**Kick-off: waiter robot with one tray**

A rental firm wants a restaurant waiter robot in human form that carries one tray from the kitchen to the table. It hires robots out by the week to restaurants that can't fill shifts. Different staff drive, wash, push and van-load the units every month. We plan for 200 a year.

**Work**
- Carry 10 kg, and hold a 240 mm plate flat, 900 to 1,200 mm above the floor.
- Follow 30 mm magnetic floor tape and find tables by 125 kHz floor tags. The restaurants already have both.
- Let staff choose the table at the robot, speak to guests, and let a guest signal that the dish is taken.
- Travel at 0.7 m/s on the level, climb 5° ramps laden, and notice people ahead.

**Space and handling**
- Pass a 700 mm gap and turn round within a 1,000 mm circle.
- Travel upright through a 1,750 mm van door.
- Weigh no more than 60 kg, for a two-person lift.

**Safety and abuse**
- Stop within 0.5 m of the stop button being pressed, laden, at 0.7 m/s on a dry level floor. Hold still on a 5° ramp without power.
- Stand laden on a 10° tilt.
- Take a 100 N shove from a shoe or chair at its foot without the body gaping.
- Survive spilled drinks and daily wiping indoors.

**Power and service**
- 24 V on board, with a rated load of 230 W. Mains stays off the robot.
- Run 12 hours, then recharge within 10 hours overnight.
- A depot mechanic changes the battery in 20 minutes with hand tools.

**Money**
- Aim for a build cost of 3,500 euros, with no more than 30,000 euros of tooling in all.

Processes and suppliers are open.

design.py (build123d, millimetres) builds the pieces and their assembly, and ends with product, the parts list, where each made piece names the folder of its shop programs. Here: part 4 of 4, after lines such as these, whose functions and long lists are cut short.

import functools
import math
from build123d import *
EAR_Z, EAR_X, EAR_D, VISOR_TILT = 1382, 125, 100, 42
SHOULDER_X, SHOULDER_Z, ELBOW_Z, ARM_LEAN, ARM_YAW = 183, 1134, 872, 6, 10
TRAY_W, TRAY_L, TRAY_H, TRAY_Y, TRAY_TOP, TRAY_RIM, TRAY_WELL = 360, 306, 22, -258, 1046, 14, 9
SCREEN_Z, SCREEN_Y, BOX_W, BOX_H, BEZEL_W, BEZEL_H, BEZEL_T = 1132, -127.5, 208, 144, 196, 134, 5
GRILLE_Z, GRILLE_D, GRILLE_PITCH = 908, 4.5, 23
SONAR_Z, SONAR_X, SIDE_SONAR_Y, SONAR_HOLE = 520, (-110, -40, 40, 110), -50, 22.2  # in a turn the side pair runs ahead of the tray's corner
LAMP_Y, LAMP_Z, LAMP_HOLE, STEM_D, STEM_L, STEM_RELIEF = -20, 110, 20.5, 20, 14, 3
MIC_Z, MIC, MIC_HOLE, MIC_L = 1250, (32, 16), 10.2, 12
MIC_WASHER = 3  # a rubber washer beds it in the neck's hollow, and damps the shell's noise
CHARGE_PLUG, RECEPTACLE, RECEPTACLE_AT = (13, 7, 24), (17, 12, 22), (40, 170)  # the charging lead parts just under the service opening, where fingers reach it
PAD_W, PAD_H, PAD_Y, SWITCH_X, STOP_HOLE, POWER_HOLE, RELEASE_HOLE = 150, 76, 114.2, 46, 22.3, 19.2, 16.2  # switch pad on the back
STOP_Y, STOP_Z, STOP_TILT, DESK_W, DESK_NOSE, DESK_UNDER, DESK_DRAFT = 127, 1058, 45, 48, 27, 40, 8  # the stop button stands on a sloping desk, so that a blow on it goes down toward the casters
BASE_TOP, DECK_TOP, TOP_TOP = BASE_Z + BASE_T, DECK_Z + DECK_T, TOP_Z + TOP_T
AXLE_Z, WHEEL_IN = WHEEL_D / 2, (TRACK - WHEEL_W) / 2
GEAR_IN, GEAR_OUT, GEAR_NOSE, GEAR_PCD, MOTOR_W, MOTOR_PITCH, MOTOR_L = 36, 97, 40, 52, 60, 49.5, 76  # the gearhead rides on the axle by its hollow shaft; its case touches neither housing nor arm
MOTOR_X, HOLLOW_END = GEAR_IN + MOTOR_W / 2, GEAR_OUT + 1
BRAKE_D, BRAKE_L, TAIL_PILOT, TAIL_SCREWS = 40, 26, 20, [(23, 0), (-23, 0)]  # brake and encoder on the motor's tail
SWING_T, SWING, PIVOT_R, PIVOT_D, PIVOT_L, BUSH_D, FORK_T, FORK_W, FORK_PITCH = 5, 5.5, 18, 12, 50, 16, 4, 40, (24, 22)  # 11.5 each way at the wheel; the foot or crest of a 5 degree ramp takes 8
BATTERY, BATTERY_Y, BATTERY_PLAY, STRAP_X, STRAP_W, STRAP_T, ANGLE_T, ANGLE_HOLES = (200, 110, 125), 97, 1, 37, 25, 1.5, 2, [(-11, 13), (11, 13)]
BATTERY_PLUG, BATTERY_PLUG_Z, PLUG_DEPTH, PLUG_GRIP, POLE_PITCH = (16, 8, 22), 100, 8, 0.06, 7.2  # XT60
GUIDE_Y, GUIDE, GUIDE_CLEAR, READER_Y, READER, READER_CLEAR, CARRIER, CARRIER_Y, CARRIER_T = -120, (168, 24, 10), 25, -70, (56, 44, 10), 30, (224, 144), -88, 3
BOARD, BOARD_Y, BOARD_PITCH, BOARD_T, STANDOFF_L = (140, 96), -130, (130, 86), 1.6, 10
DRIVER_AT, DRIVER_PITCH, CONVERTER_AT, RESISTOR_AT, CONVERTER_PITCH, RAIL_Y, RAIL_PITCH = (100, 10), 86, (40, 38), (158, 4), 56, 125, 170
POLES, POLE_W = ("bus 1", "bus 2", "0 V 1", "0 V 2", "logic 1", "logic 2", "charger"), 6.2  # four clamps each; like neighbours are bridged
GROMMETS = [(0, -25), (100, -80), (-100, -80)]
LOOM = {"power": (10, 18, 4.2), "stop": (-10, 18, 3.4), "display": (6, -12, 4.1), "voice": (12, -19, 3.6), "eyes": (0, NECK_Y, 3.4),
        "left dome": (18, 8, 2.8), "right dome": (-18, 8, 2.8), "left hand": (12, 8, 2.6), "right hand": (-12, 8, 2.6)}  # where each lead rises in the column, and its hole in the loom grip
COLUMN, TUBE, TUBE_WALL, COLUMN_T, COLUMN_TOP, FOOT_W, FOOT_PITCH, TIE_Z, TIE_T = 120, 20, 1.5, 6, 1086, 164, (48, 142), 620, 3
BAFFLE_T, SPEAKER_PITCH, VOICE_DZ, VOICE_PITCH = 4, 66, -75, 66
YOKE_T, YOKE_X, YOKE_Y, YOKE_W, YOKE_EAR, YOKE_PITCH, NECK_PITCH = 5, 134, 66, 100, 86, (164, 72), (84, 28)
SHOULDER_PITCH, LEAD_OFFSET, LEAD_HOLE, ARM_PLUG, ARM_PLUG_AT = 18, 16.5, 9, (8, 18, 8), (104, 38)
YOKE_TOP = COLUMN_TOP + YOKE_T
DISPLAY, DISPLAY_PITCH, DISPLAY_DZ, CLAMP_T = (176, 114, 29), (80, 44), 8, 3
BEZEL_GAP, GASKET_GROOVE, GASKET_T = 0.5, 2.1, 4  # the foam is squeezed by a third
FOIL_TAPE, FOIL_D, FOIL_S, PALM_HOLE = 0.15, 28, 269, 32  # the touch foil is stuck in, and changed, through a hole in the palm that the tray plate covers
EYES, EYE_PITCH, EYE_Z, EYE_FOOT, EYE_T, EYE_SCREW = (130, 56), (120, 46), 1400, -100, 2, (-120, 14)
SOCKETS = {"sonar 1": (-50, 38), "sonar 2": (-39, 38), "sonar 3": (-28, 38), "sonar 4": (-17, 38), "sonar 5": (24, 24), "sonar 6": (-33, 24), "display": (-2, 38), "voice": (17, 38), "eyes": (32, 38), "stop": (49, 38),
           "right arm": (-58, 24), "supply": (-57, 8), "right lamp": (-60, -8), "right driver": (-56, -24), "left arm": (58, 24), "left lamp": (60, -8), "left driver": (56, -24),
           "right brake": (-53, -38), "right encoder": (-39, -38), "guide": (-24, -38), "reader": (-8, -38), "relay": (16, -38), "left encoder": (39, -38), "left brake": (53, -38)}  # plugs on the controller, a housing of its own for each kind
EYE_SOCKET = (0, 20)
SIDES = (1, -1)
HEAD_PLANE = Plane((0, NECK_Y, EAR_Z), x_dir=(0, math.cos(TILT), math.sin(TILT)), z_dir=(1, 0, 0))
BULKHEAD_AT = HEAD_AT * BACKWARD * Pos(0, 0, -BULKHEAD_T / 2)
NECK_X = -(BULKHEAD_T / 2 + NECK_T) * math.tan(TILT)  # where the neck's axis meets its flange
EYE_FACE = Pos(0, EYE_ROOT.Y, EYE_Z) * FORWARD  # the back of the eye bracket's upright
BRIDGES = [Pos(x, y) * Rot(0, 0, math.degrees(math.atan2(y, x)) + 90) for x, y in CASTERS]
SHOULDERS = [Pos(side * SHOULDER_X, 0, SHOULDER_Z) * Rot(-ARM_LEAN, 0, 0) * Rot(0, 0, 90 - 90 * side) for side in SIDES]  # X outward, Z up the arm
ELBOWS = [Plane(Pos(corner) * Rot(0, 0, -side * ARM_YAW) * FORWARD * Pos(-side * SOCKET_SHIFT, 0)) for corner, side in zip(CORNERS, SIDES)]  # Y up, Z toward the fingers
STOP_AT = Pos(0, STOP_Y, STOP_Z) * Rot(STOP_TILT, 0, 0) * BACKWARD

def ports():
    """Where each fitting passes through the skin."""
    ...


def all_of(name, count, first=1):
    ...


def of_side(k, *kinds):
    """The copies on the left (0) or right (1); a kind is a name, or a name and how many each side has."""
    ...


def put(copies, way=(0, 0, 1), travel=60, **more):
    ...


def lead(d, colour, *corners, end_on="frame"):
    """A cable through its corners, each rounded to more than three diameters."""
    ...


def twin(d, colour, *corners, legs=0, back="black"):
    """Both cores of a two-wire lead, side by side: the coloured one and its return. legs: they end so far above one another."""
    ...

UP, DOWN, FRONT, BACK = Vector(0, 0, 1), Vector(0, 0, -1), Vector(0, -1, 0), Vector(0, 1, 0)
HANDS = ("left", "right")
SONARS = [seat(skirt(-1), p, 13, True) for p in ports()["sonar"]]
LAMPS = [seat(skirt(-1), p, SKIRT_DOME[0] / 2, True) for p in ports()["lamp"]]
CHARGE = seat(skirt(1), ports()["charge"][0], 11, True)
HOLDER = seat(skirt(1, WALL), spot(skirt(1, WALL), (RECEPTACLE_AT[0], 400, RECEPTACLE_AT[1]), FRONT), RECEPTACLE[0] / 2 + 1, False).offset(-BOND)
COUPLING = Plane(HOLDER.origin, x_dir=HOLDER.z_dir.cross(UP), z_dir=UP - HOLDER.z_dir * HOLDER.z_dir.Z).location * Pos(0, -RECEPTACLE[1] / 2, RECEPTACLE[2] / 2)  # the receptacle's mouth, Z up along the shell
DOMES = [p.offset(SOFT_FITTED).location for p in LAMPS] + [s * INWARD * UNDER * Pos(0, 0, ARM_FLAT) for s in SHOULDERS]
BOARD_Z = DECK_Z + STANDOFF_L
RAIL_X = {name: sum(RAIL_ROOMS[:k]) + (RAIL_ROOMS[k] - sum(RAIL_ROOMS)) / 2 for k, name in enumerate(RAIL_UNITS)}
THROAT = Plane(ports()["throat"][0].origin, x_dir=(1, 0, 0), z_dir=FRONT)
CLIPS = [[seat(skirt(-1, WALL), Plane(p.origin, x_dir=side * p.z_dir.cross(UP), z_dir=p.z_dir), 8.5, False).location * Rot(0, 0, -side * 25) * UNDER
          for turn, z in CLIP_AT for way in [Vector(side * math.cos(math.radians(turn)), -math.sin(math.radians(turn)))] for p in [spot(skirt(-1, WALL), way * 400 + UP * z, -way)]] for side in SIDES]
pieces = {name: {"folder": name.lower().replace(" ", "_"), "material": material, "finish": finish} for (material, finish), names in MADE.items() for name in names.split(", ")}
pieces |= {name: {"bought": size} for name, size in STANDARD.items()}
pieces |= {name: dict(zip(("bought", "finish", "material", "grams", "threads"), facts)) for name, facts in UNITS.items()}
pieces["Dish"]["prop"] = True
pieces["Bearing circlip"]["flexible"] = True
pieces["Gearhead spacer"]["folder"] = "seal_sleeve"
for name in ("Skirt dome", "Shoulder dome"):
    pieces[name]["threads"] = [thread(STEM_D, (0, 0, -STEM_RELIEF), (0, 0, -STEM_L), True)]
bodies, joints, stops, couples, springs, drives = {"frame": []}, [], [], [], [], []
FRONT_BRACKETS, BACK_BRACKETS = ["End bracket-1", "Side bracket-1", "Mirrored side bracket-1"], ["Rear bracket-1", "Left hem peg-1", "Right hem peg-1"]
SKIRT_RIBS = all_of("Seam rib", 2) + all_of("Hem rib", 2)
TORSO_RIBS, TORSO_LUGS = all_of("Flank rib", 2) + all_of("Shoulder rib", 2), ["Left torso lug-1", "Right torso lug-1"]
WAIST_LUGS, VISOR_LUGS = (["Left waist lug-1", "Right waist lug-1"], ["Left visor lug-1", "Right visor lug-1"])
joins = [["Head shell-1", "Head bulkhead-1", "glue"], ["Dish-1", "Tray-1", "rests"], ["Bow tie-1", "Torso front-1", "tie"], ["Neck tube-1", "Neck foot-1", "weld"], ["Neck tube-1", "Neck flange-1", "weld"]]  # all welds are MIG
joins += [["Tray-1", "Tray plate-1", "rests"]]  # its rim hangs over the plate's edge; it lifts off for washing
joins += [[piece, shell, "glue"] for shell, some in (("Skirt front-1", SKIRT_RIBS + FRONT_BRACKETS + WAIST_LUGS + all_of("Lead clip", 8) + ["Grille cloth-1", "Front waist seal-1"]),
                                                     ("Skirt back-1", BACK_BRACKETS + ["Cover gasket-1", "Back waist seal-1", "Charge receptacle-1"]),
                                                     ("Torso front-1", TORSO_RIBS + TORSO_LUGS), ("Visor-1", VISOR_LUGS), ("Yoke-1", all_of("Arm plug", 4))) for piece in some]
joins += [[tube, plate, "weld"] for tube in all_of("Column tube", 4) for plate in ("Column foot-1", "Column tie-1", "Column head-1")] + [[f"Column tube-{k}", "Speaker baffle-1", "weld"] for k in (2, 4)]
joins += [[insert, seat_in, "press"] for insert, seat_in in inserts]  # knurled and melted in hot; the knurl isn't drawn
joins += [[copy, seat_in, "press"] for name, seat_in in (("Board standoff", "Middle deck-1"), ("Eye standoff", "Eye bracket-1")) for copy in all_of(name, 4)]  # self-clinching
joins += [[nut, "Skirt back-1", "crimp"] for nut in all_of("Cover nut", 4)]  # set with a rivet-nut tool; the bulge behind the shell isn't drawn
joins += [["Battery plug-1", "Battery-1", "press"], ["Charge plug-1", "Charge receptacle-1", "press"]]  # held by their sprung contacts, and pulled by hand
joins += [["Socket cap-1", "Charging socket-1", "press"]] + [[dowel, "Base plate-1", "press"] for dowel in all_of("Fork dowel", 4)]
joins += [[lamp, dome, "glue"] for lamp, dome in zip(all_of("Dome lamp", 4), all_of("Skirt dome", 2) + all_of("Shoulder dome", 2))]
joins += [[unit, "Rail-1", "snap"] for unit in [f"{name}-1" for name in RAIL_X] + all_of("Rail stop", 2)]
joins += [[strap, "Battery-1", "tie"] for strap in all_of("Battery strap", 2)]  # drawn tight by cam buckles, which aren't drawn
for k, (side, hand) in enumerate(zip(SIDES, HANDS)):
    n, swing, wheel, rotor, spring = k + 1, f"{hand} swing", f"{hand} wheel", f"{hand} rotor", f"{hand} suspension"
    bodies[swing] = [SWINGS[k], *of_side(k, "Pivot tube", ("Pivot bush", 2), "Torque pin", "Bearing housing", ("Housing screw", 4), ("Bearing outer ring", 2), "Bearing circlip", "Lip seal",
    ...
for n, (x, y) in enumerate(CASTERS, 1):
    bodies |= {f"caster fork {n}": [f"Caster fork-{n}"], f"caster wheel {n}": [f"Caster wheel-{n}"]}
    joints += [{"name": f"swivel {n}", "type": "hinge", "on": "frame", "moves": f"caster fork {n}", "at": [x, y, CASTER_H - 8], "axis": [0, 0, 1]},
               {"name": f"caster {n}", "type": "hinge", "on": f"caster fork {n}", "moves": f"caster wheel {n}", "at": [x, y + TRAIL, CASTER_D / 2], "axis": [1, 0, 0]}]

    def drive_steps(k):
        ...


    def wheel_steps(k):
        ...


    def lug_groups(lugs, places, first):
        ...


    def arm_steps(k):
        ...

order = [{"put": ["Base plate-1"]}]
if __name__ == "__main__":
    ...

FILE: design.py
    for n in range(1, 5):
        order += [{"group": f"caster {n}", "steps": [{"put": [f"Caster bridge-{n}"]}, put([f"Caster {p}-{n}" for p in ("plate", "fork", "wheel")], DOWN), put(all_of("Caster screw", 4, 4 * n - 3), UP, 20),
                                                    *[{"put": [f"Caster nut-{4 * n - k}", f"Caster nut-{4 * n - k - 2}"], "path": [[0, 0, -10], list(Plane(BRIDGES[n - 1]).y_dir * way)]} for k, way in ((0, -40), (1, 40))]]}, put(f"@caster {n}", UP, 80)]
    order += [put(all_of("Bridge screw", 8)), {"group": "pickups", "steps": [{"put": ["Sensor carrier-1"]}, put(["Guide sensor-1", "Tag reader-1"], DOWN, 20), put(all_of("Carrier screw", 4, 5))]}, put("@pickups"), put(all_of("Carrier screw", 4)),
              put(all_of("Battery angle", 3, 2)), put(all_of("Angle screw", 6, 3)),
              put(all_of("Fork dowel", 4), UP, 20), put(all_of("Pivot fork", 2)), put(all_of("Fork screw", 8), UP, 80), put(all_of("Spring rod", 2)), put(all_of("Rod washer", 2), DOWN, 20), put(all_of("Rod foot screw", 2), DOWN, 20),
              put(all_of("Rod collar", 2), UP, 150), put(all_of("Buffer", 2), UP, 130)]
    for k, side in enumerate(SIDES):
        order += [*drive_steps(k), put(f"@drive {k + 1}", UP, 200), put(f"Pivot pin-{k + 1}", (side, 0, 0), 80), put(f"Pivot clip-{k + 1}", UP, 80)]
    order += [put(all_of("Spring", 2), UP, 110), put(all_of("Spring seat", 2), UP, 100), put(all_of("Lower post", 4), UP, 150), put(all_of("Post washer", 4), DOWN, 20), put(all_of("Post screw", 4), DOWN, 30),
              {"group": "electrics", "steps": [{"put": ["Middle deck-1"]}, put(all_of("Board standoff", 4), DOWN, 20), put(all_of("Grommet", 3), UP, 20), put([*all_of("Motor driver", 2), "Converter 12 V-1", "Converter 5 V-1", "Precharge resistor-1", "Rail-1"]),
                                               put(all_of("Rail washer", 2)), put(all_of("Unit screw", 10) + all_of("Rail screw", 2)), put([f"{name}-1" for name in RAIL_X] + all_of("Rail stop", 2), UP, 20)]},
              put("@electrics"), put(all_of("Rod top screw", 2)), put(all_of("Upper post", 4)),
              {"group": "column", "steps": [{"put": ["Column foot-1"]}, put(all_of("Column tube", 4)), put("Column tie-1", UP, 520), put("Column head-1"), put("Speaker baffle-1", FRONT), put(["Speaker-1", "Voice module-1"], FRONT), put(all_of("Baffle screw", 6), FRONT),
                                            put("Top deck-1", DOWN), put(all_of("Column screw", 4)), put(all_of("Column nut", 4), DOWN, 30), put("Loom grommet-1", DOWN, 30), {"put": ["Loom grip-1"], "path": [[0, 0, 20], [0, 120, 0]]}]},
              put("@column"), put(all_of("Post washer", 4, 5), UP, 20), put(all_of("Deck screw", 4), UP, 110)]
    order += [put("Yoke-1"), put(all_of("Yoke screw", 4), UP, 110), put(all_of("Arm plug", 4))]
    for k, side in enumerate(SIDES):
        order += [put(of_side(k, ("Lead grommet", 2)), (-side, 0, 0), 20), *arm_steps(k), put(f"@arm {k + 1}", (side, 0, 0)), put(of_side(k, ("Shoulder washer", 3)), (-side, 0, 0), 20), put(of_side(k, ("Shoulder screw", 3)), (-side, 0, 0))]
    order += [{"group": "neck", "steps": [{"put": ["Neck foot-1"]}, put("Neck tube-1"), put("Neck flange-1", HEAD_PLANE.y_dir)]}, put("@neck", UP, 110), put(all_of("Neck screw", 4)),
              *lug_groups(TORSO_LUGS, ports()["flank"], 3),
              {"group": "chest", "steps": [{"put": ["Torso front-1"]}, put(TORSO_RIBS, BACK, 30), put("@lug 3", BACK), put("@lug 4", BACK), put("Microphone washer-1", FRONT, 10), put("Microphone-1", FRONT, 30), put("Microphone nut-1", BACK),
                                           put("Display gasket-1", FRONT), put(["Display-1", "Display glass-1"], FRONT), put("Screen clamp-1", BACK, 140), put(all_of("Screen pillar", 4), BACK, 110)]},
              {"put": ["@chest"], "path": [[0, -115, 0], [0, 0, 450]]}, put(all_of("Screen screw", 4), BACK, 30), put(all_of("Back pillar", 2), BACK, 20), put(all_of("Back mount", 2), BACK, 20),
              {"group": "back", "steps": [{"put": ["Torso back-1"]}, put(["Power switch-1", "Release button-1"], BACK), put(["Power switch nut-1", "Release button nut-1"], FRONT, 130),
                                          put("Stop button-1", Plane(STOP_AT).z_dir), put("Stop button nut-1", -Plane(STOP_AT).z_dir, 160)]},
              put("@back", BACK, 130), *[put(f"Waist screw-{n}", p.z_dir, 20) for n, p in enumerate(ports()["flank"], 3)], put(all_of("Back washer", 2), BACK, 20), put(all_of("Back screw", 2), BACK, 20),
              {"group": "head", "steps": [{"put": ["Head bulkhead-1"]}, put(all_of("Eye insert", 2), HEAD_PLANE.y_dir, 20), put("Bulkhead insert-1", (1, 0, 0), 20), put("Bulkhead insert-2", (-1, 0, 0), 20), put("Head shell-1", -HEAD_PLANE.y_dir, 30)]},
              put("@head", UP, 170), put(all_of("Head washer", 4), HEAD_PLANE.y_dir, 20), put(all_of("Head screw", 4), HEAD_PLANE.y_dir, 30),
              {"group": "eyes", "steps": [{"put": ["Eye bracket-1"]}, put(all_of("Eye standoff", 4), BACK, 20), put("Eye board-1", FRONT, 20), put(all_of("Eye board screw", 4), FRONT, 20)]},
              put("@eyes", HEAD_PLANE.y_dir, 30), put(all_of("Eye screw", 2), HEAD_PLANE.y_dir, 20),
              {"group": "visor", "steps": [{"put": ["Visor-1"]}, put(VISOR_LUGS, -HEAD_PLANE.y_dir)]}, put("@visor", HEAD_PLANE.y_dir, 170),
              *[step for n, side in enumerate(SIDES, 1) for step in ({"group": f"ear {n}", "steps": [{"put": [f"Ear-{n}"]}, put(f"Ear insert-{n}", (-side, 0, 0), 20), put(f"Ear stud-{n}", (-side, 0, 0), 30)]}, put(f"@ear {n}", (side, 0, 0), 30))],
              {"put": ["Tray plate-1"], "path": [[0, 0, 5], [0, -350, 0]]}, put(all_of("Tray screw", 4), UP, 20), {"put": ["Tray-1"], "path": [[0, 0, 12], [0, -30, 0], [0, 0, 60]]},
              {"put": ["Bow tie-1"], "in_place": "tied"}]
    # The wheels, the controller, the battery and the skirt go on last, the way they are changed. The skirt's back comes off with the service cover, the charge plug and four screws, and then its front with two more.
    order += [*wheel_steps(0), *wheel_steps(1), {"put": ["Controller board-1"], "path": [[0, 0, 5], [0, -120, 0]]}, put(all_of("Board screw", 4)), put("Drip roof-1", UP, 20), put(all_of("Roof screw", 2), UP, 20),
              *lug_groups(WAIST_LUGS, ports()["waist"], 1),
              {"group": "skirt front", "steps": [{"put": ["Skirt front-1"]}, put(FRONT_BRACKETS, BACK), put(SKIRT_RIBS, BACK, 30), put("@lug 1", BACK, 90), put("@lug 2", BACK, 90), put(["Grille cloth-1", "Front waist seal-1"], BACK, 100),
                                                 *[step for n, p in enumerate(SONARS, 1) for step in (put(f"Sonar gasket-{n}", p.z_dir, 10), put(f"Sonar-{n}", p.z_dir, 40), put(f"Sonar nut-{n}", -p.z_dir, 30))],
                                                 *[put(f"Dome washer-{n}", p.z_dir, 10) for n, p in enumerate(LAMPS, 5)],
                                                 *[put(f"{name}-{n}", way * p.z_dir, 30) for n, p in enumerate(LAMPS, 1) for name, way in (("Skirt dome", 1), ("Dome washer", -1), ("Dome nut", -1), ("Dome lamp", -1))],
                                                 *[put(f"Lead clip-{n}", Plane(clip).z_dir, 20) for n, clip in enumerate(CLIPS[0] + CLIPS[1], 1)]]},
              put("@skirt front", FRONT, 460), put(all_of("Hem washer", 2), UP, 20), put(all_of("Hem screw", 2), UP, 30),
              {"put": ["Battery-1"], "path": [[0, 0, 7], [0, 240, 0]]}, put("Battery angle-1", BACK), put(all_of("Angle screw", 2)), {"put": all_of("Battery strap", 2), "in_place": "tied"}, put("Battery plug-1", BACK, 30),
              {"group": "skirt back", "steps": [{"put": ["Skirt back-1"]}, put(BACK_BRACKETS, FRONT), put("Socket gasket-1", CHARGE.z_dir, 10), put("Charging socket-1", CHARGE.z_dir, 30), put("Socket nut-1", -CHARGE.z_dir, 30),
                                                put("Socket cap-1", CHARGE.z_dir, 20), *[put(f"Cover nut-{n}", p.z_dir, 20) for n, p in enumerate(ports()["hatch"], 1)], put("Cover gasket-1", BACK),
                                                put("Back waist seal-1", FRONT, 110), put("Charge receptacle-1", -HOLDER.z_dir, 30)]},
              put("@skirt back", BACK, 320), *[put(f"Waist screw-{n}", p.z_dir, 20) for n, p in enumerate(ports()["waist"], 1)], put(all_of("Hem washer", 2, 3), UP, 220), put(all_of("Hem screw", 2, 3), UP, 220),  # down through the service opening
              {"put": ["Charge plug-1"], "path": [list(Plane(COUPLING).z_dir * 45), [0, 60, 60]]}, put("Service cover-1", BACK), *[put(f"Cover screw-{n}", p.z_dir, 20) for n, p in enumerate(ports()["hatch"], 1)], put("Dish-1")]

    # ------------------------------------------------------------ electrics
    # 24 V: battery (20 Ah, 30 A protection) - plug - 25 A fuse - 20 A breaker; 0 V returns by the terminal block, and is bonded to the chassis at a screw of the rail. No mains comes aboard.
    # 24 V motor bus, 20 A peak: breaker - relay's make contact - terminal block - both drivers (each limited to 10 A, for the gearhead's sake) - motor leads (three phases and Hall sensors; 5 A rated, 10 A peak).
    # 24 V logic, 1.5 A: breaker - 2.5 A slow fuse - power switch - terminal block - both converters, and on from the 12 V converter's input to the controller. All its rails return by the converters' common minus.
    # Stop circuit, 24 V, 0.5 A: controller - stop button (normally closed) - relay coil, both brake coils, both drivers' enable inputs and the precharge. The button takes all four away without the processor.
    # Each of the four also has a transistor of its own, which is off on the charger, with the processor down, and after a stop until the screen is touched. It parks on the brakes, at tables and while charging.
    # Precharge, 2.5 A peak: stop circuit - its transistor - diode - 10 ohm - bus fuse - motor bus. That fuse (0.8 A slow, on the rail beside the bus) guards this lead and the thin one that senses the bus.
    # Start: with the precharge off, a bus that stays up shows a welded contact. Then it fills with the drivers disabled, the relay closes on the last 2 V, and the drivers are enabled; if it isn't full in 0.3 s the precharge is turned off.
    # Brakes: 0.1 N m x 30 holds with 80 N at the floor, and stops with up to 92 (more by the gears' friction, less by the rotors' inertia); a full tray on 5 degrees pulls 56 N, and the rear casters stay down to 116 N.
    # Braking forward, the tyres pass 68, 87 and 105 N to floors of friction 0.3, 0.4 and 0.5.
    # Brake release, 0.4 A: 2.5 A fuse - the power switch's live terminal - release button - controller - both brake coils. While it is held the robot rolls freely, switched off or stopped.
    # Charging, 29 V 3 A from a charger outside: socket - charge plug - blocking diode - 5 A fuse - breaker, so the socket's pins are dead. The charger's plug ties the third pole to 0 V, and the controller then keeps the relay open.
    # 12 V, 1.2 A, by the controller: display, guide sensor and tag reader (RS-485), voice module (serial both ways, and a busy line) with its speaker and microphone.
    # 5 V, 0.5 A: controller, encoders (5 kHz a channel at top speed), six sonars, two touch sensors, eyes and four dome lamps. Each has its own keyed plug on the controller, and each arm two more on the yoke.
    # Leads to the covers are drawn taut; each has a loop of 200 mm so that its cover can be drawn off and unplugged, the skirt lamps' between their last clip and the controller
    def plug(name, rise=30, along=0):
        x, y = SOCKETS[name]
        return [(x + along, BOARD_Y + y, z) for z in (BOARD_Z + BOARD_T, BOARD_Z + rise)]

    def riser(name, x, y, z, rise=34, along=0):
        """From a plug of the controller up inside the column."""
        return [*plug(name, rise, along), (x, y, BOARD_Z + rise), (x, y, z)]

    def rises(name):
        return LOOM[name][:2]

    def to_arm_plug(side, end, z):
        """From the top of the loom round the yoke's front (-1) or rear (1) edge to an arm's plug."""
        x, y, level = side * ARM_PLUG_AT[0], end * (YOKE_W / 2 + 12), YOKE_TOP + ARM_PLUG[2] / 2
        return [(x, end * 10, z), (x, y, z + 12), (x, y, level), (x, end * (ARM_PLUG_AT[1] + ARM_PLUG[1] / 2), level)]

    def to_shoulder(side, end):
        """From that plug up to the grommet at the shoulder."""
        x, level = side * ARM_PLUG_AT[0], YOKE_TOP + ARM_PLUG[2] / 2
        return [(x, end * (ARM_PLUG_AT[1] - ARM_PLUG[1] / 2), level), (x, end * LEAD_OFFSET, level), (x, end * LEAD_OFFSET, SHOULDER_Z - end * 1.7)]

    def point(place, x, y, z):
        return (place * Pos(x, y, z)).position

    NEAR, FAR, LOOM_TOP = RAIL_Y - 38, RAIL_Y + 38, COLUMN_TOP - 46
    LOW, HIGH = DECK_TOP + 14, DECK_TOP + 32
    relay, breaker, fuse, logic, tap, charge, diode, block = RAIL_X.values()
    pole = {name: block + (k - (len(POLES) - 1) / 2) * POLE_W for k, name in enumerate(POLES)}
    PLUG_Y, PLUG_Z, RESISTOR_END = BATTERY_Y + BATTERY[1] / 2 - PLUG_DEPTH, BASE_TOP + BATTERY_PLUG_Z, RESISTOR_AT[1] + 22

    def link(d, start, end, y, z, colour="red"):
        """A wire between two devices on the rail, on their near or far side."""
        out = y + math.copysign(5 * d, y - RAIL_Y)
        return lead(d, colour, (start, y, z), (start, out, z), (end, out, z), (end, y, z))

    def clamp(name, z, out=12, y=NEAR):
        """Out of a clamp of the terminal block; each takes one wire."""
        return [(pole[name], y, z), (pole[name], y + math.copysign(out, y - RAIL_Y), z)]

    DRIVER_END, CONVERTER_END = DRIVER_AT[1] + 37, CONVERTER_AT[1] + 22
    cables = [*[lead(4, colour, (start, PLUG_Y, PLUG_Z), (start, FAR + 17, PLUG_Z), (end, FAR + 17, 168), (end, FAR + 17, z), (end, FAR, z)) for colour, start, end, z in (("red", -POLE_PITCH / 2, fuse, 198), ("black", POLE_PITCH / 2, pole["0 V 1"], HIGH))],
              link(3, fuse + 2, breaker - 2, NEAR, 208), link(3, breaker, relay + 2, FAR, 204), link(3, relay + 8, pole["bus 1"], NEAR, 212),
              link(2, breaker + 3, logic, FAR, 186), link(2, breaker - 3, charge, FAR, 190), link(2, charge - 2, diode + 3, NEAR, 186), link(3, pole["bus 1"], tap, FAR, HIGH),
              lead(3, "red", *clamp("bus 2", LOW, 14), (90, NEAR - 14, 196), (90, DRIVER_END, 196)), lead(3, "black", *clamp("0 V 2", LOW, 18), (82, NEAR - 18, 196), (82, DRIVER_END, 196)),
              lead(3, "red", *clamp("bus 1", LOW, 15), (-90, NEAR - 15, 196), (-90, DRIVER_END, 196)), lead(3, "black", *clamp("0 V 1", LOW, 21), (-82, NEAR - 21, 196), (-82, DRIVER_END, 196)),
              lead(2, "red", (tap, NEAR, HIGH - 4), (tap, NEAR - 9, HIGH - 4), (RESISTOR_AT[0], NEAR - 9, HIGH - 4), (RESISTOR_AT[0], 44, 185), (RESISTOR_AT[0], RESISTOR_END, 185)),
              lead(1.6, "orange", *clamp("logic 2", LOW, 8), (52, CONVERTER_END + 8, 184), (52, CONVERTER_END, 184)), lead(1.6, "black", *clamp("0 V 2", HIGH, 8), (46, CONVERTER_END + 8, 184), (46, CONVERTER_END, 184)),
              lead(1.6, "orange", *clamp("logic 1", LOW, 8), (-52, NEAR - 12, 182), (-52, CONVERTER_END, 182)), lead(1.6, "black", *clamp("0 V 1", HIGH, 18), (-46, NEAR - 18, 186), (-46, CONVERTER_END, 186)),
              lead(2, "black", *clamp("0 V 2", LOW, 10, FAR), (RAIL_PITCH / 2, FAR + 10, LOW), (RAIL_PITCH / 2, RAIL_Y + 12, LOW), (RAIL_PITCH / 2, RAIL_Y + 2.5, DECK_TOP + 4)),
              lead(3.5, "yellow", *plug("supply", 26, 4), (40, -40, 206), (50, -10, 184), (50, 16, 184)),
              *twin(2, "red", *plug("supply", 26, -4), (-58, -30, 206), (-50, -10, 184), (-50, 16, 184)),
              *twin(1.3, "grey", *plug("relay", 44, -6), (-38, -60, 226), (-38, 20, 226), (relay - 6, 60, 204), (relay - 6, NEAR, 204)),
              lead(1.6, "yellow", *plug("relay", 47), (120, -30, 227), (RESISTOR_AT[0], -36, 196), (RESISTOR_AT[0], -29, 185), (RESISTOR_AT[0], RESISTOR_AT[1] - 22, 185)),
              lead(1.3, "red", *plug("relay", 44, 4), (38, -60, 226), (34, 36, 226), (tap, NEAR - 16, HIGH + 4), (tap, NEAR, HIGH + 4)),
              lead(1.3, "blue", *plug("relay", 44, 8), (42, -60, 226), (pole["charger"], 50, 226), *clamp("charger", HIGH, 16)[::-1]),
              lead(3.5, "grey", *plug("guide", 20), (-5, -31, 200), (-5, -31, 135), (0, GUIDE_Y, 100), (0, GUIDE_Y, BASE_TOP)),
              lead(3.5, "grey", *plug("reader", 20), (2, -32, 200), (2, -32, 110), (0, READER_Y, 70), (0, READER_Y, BASE_TOP)),
              *[lead(2, colour, *[point(CHARGE.location, 0, 0, z) + Vector(3 * pin, 0) for z in (-14.6, -32)], *[point(COUPLING, 4.2 * pin, 0, -RECEPTACLE[2] - z) for z in (18, 0)]) for colour, pin in (("red", -1), ("black", 0), ("blue", 1))],
              *[lead(2, colour, *[point(COUPLING, 4.2 * pin, 0, CHARGE_PLUG[2] - PLUG_DEPTH + z) for z in (0, 20 + out)], (diode - 20 - out, FAR + 22 - out, LOW + 12 + out), (diode - 20 - out, FAR + 20 + out, LOW - 14 - out),
                     (x, FAR + 18 + out, LOW - 14 - out), (x, FAR + 11, LOW), (x, FAR, LOW))
                for colour, pin, x, out in (("red", -1, diode, 0), ("black", 0, pole["0 V 1"], 3), ("blue", 1, pole["charger"], 6))],
              *[lead(2, colour, (x, NEAR, HIGH), (x, 52, HIGH), *[Vector(p) + Vector(apart, apart) for p in [(*rises("power"), HIGH), (*rises("power"), LOOM_TOP), (26, 76, LOOM_TOP), (SWITCH_X, 90, COLUMN_TOP), (SWITCH_X, 90, SHOULDER_Z - 9.5)]])
                for colour, x, apart in (("red", logic, -0.74), ("orange", pole["logic 1"], 0.74))],
              lead(3.2, "yellow", *riser("stop", *rises("stop"), point(STOP_AT, 0, 0, -65).Z), point(STOP_AT, 0, 0, -65), point(STOP_AT, 0, 0, -40)),  # three cores; the third runs on to the release button
              lead(1.3, "yellow", point(STOP_AT, -11, 0, -36), point(STOP_AT, -20, 0, -36), (-24, 88, STOP_Z - 20), (-SWITCH_X, 88, COLUMN_TOP), (-SWITCH_X, 88, SHOULDER_Z - 8)),
              lead(1.6, "red", (SWITCH_X - 9.5, 88, SHOULDER_Z), (8 - SWITCH_X, 88, SHOULDER_Z)),
              lead(2, "black", point(THROAT.location, 0, 0, MIC_WASHER - MIC_L), (0, -28, MIC_Z), (0, -28, SCREEN_Z + 58), (-6, -76, SCREEN_Z + 58), (-6, -76, LOOM_TOP - 5), (-28, -28, LOOM_TOP - 20),
                   (-28, -28, GRILLE_Z - 123), (-14, -70, GRILLE_Z - 123), (-14, -70, GRILLE_Z + VOICE_DZ - 20)),
              lead(4, "grey", *riser("display", *rises("display"), LOOM_TOP - 5), (6, -76, LOOM_TOP - 5), (6, -76, YOKE_TOP), (6, SCREEN_Y - BEZEL_GAP + DISPLAY[2], YOKE_TOP)),
              lead(3.5, "grey", *riser("voice", *rises("voice"), GRILLE_Z - 133), (12, -70, GRILLE_Z - 133), (12, -70, GRILLE_Z + VOICE_DZ - 20)),
              *twin(1.6, "red", (-8, -70, GRILLE_Z + VOICE_DZ - 20), (-8, -70, GRILLE_Z - 118), (0, -40, GRILLE_Z - 118), (0, -40, GRILLE_Z - 22)),
              *twin(1.6, "red", *riser("eyes", *rises("eyes"), EAR_Z - 13), point(BULKHEAD_AT, NECK_X, 0, 40), (0, -50, EYE_Z + 50), (0, -118, EYE_Z + 50), (0, -118, EYE_Z + EYE_SOCKET[1]), point(EYE_FACE, *EYE_SOCKET, STANDOFF_L + BOARD_T))]
    for n, (p, x, y) in enumerate(zip(SONARS, (-22, -12, -4, 22, 24, -24), (-4, -19, -20, -4, 1, 1)), 1):
        way = [(math.copysign(74, x), -8 if n > 4 else -22, SONAR_Z - 10)] if abs(p.origin.X) > COLUMN / 2 else []
        cables.append(lead(3, "black", *riser(f"sonar {n}", x, y, SONAR_Z - 25, 22 if n > 4 else 28), *way, point(p.location, 0, 0, -46), point(p.location, 0, 0, -19.7)))
    for k, (side, hand) in enumerate(zip(SIDES, HANDS)):
        arm, fore, (gx, gy) = SHOULDERS[k], ELBOWS[k].location, GROMMETS[k + 1]
        behind, tail = side * LEAD_OFFSET, -GEAR_NOSE - MOTOR_L
        cables += [lead(6, "black", (gx, DRIVER_AT[1] - 37, 192), (gx, gy + 4, 198), (gx, gy + 4, 150), (side * MOTOR_X, gy - 16, 132), (side * MOTOR_X, gy - 16, AXLE_Z + 28), end_on=f"{hand} swing"),
                   lead(3.5, "grey", *plug(f"{hand} encoder", 24), (gx - side * 5, gy - 6, 204), (gx - side * 5, gy - 6, 155), (side * MOTOR_X, tail - BRAKE_L - 10, 130), (side * MOTOR_X, tail - BRAKE_L - 10, AXLE_Z + 18), end_on=f"{hand} swing"),
                   lead(3, "yellow", *plug(f"{hand} brake", 28), (gx + side * 5, gy - 6, 208), (gx + side * 5, gy - 6, 150), (side * MOTOR_X, tail - 18, 125), (side * MOTOR_X, tail - 18, AXLE_Z + BRAKE_D / 2), end_on=f"{hand} swing"),
                   lead(3.5, "grey", *plug(f"{hand} driver", 40), (side * 120, -60, 220), (side * 118.7, 0, 220), (side * 118.7, 0, DECK_TOP + 28)),
                   *twin(1.3, "red", *plug(f"{hand} lamp", 18), *[point(clip, along, 0, 4.5) for clip in CLIPS[k][::-1] for along in (14, -14)], point(DOMES[k], 0, 0, -STEM_L - 3) + FRONT * 18, point(DOMES[k], 0, 0, -STEM_L - 3) + FRONT * 1.2, legs=2.54),
                   *twin(1.3, "red", *riser(f"{hand} arm", *rises(f"{hand} dome"), LOOM_TOP, 38, -3.75), *to_arm_plug(side, -1, LOOM_TOP)),
                   *twin(1.3, "red", *to_shoulder(side, -1), point(arm, 23, -behind, 0), point(arm, 23, -side * 1.2, 0), legs=2.54),
                   lead(2.5, "grey", *riser(f"{hand} arm", *rises(f"{hand} hand"), LOOM_TOP - 8, 32, 2.5), *to_arm_plug(side, 1, LOOM_TOP - 8)),
                   lead(2.5, "grey", *to_shoulder(side, 1), point(arm, 0, behind, 0), point(arm, 0, behind, -232),
                        point(fore, 16, 14, 20), point(fore, 15, 116, 170), point(fore, 13, 132, 215), point(fore, 6, 138, FOIL_S - 16), point(fore, 3, 131.9, FOIL_S - 6))]

    product = {
        "name": "Waiter robot with one tray", "yearly": 200, "pieces": pieces, "bodies": bodies, "joins": joins, "joints": joints, "stops": stops, "couples": couples, "springs": springs, "drives": drives, "cables": cables, "order": order,
        "rolls": {"along": [0, -1, 0], "wheels": [[f"{hand} wheel", f"Tyre-{n}"] for n, hand in enumerate(HANDS, 1)] + [[f"caster {n}", f"Caster wheel-{n}"] for n in range(1, 5)]},
        "tools": [{"on": "Tray-1", "at": [0, TRAY_Y, TRAY_TOP - TRAY_WELL], "payload_kg": 10}],
        "carries": [{"on": ["Tray-1"], "newtons": 100}],
        "spec": {"size": [None, None, 1548], "grams": 50000, "volts": 24, "watts": 230, "run_hours": 12},
        "show": [{"light": True, "seconds": 0.5}, {"move": {"roll": 700}, "seconds": 2},
                 {"move": {f"{hand} suspension": SWING for hand in HANDS}, "seconds": 0.3}, {"move": {f"{hand} suspension": 0 for hand in HANDS}, "seconds": 0.3},
                 {"move": {f"swivel {n}": 180 for n in range(1, 5)}, "seconds": 0.9}, {"move": {"roll": 0}, "seconds": 2}],
    }
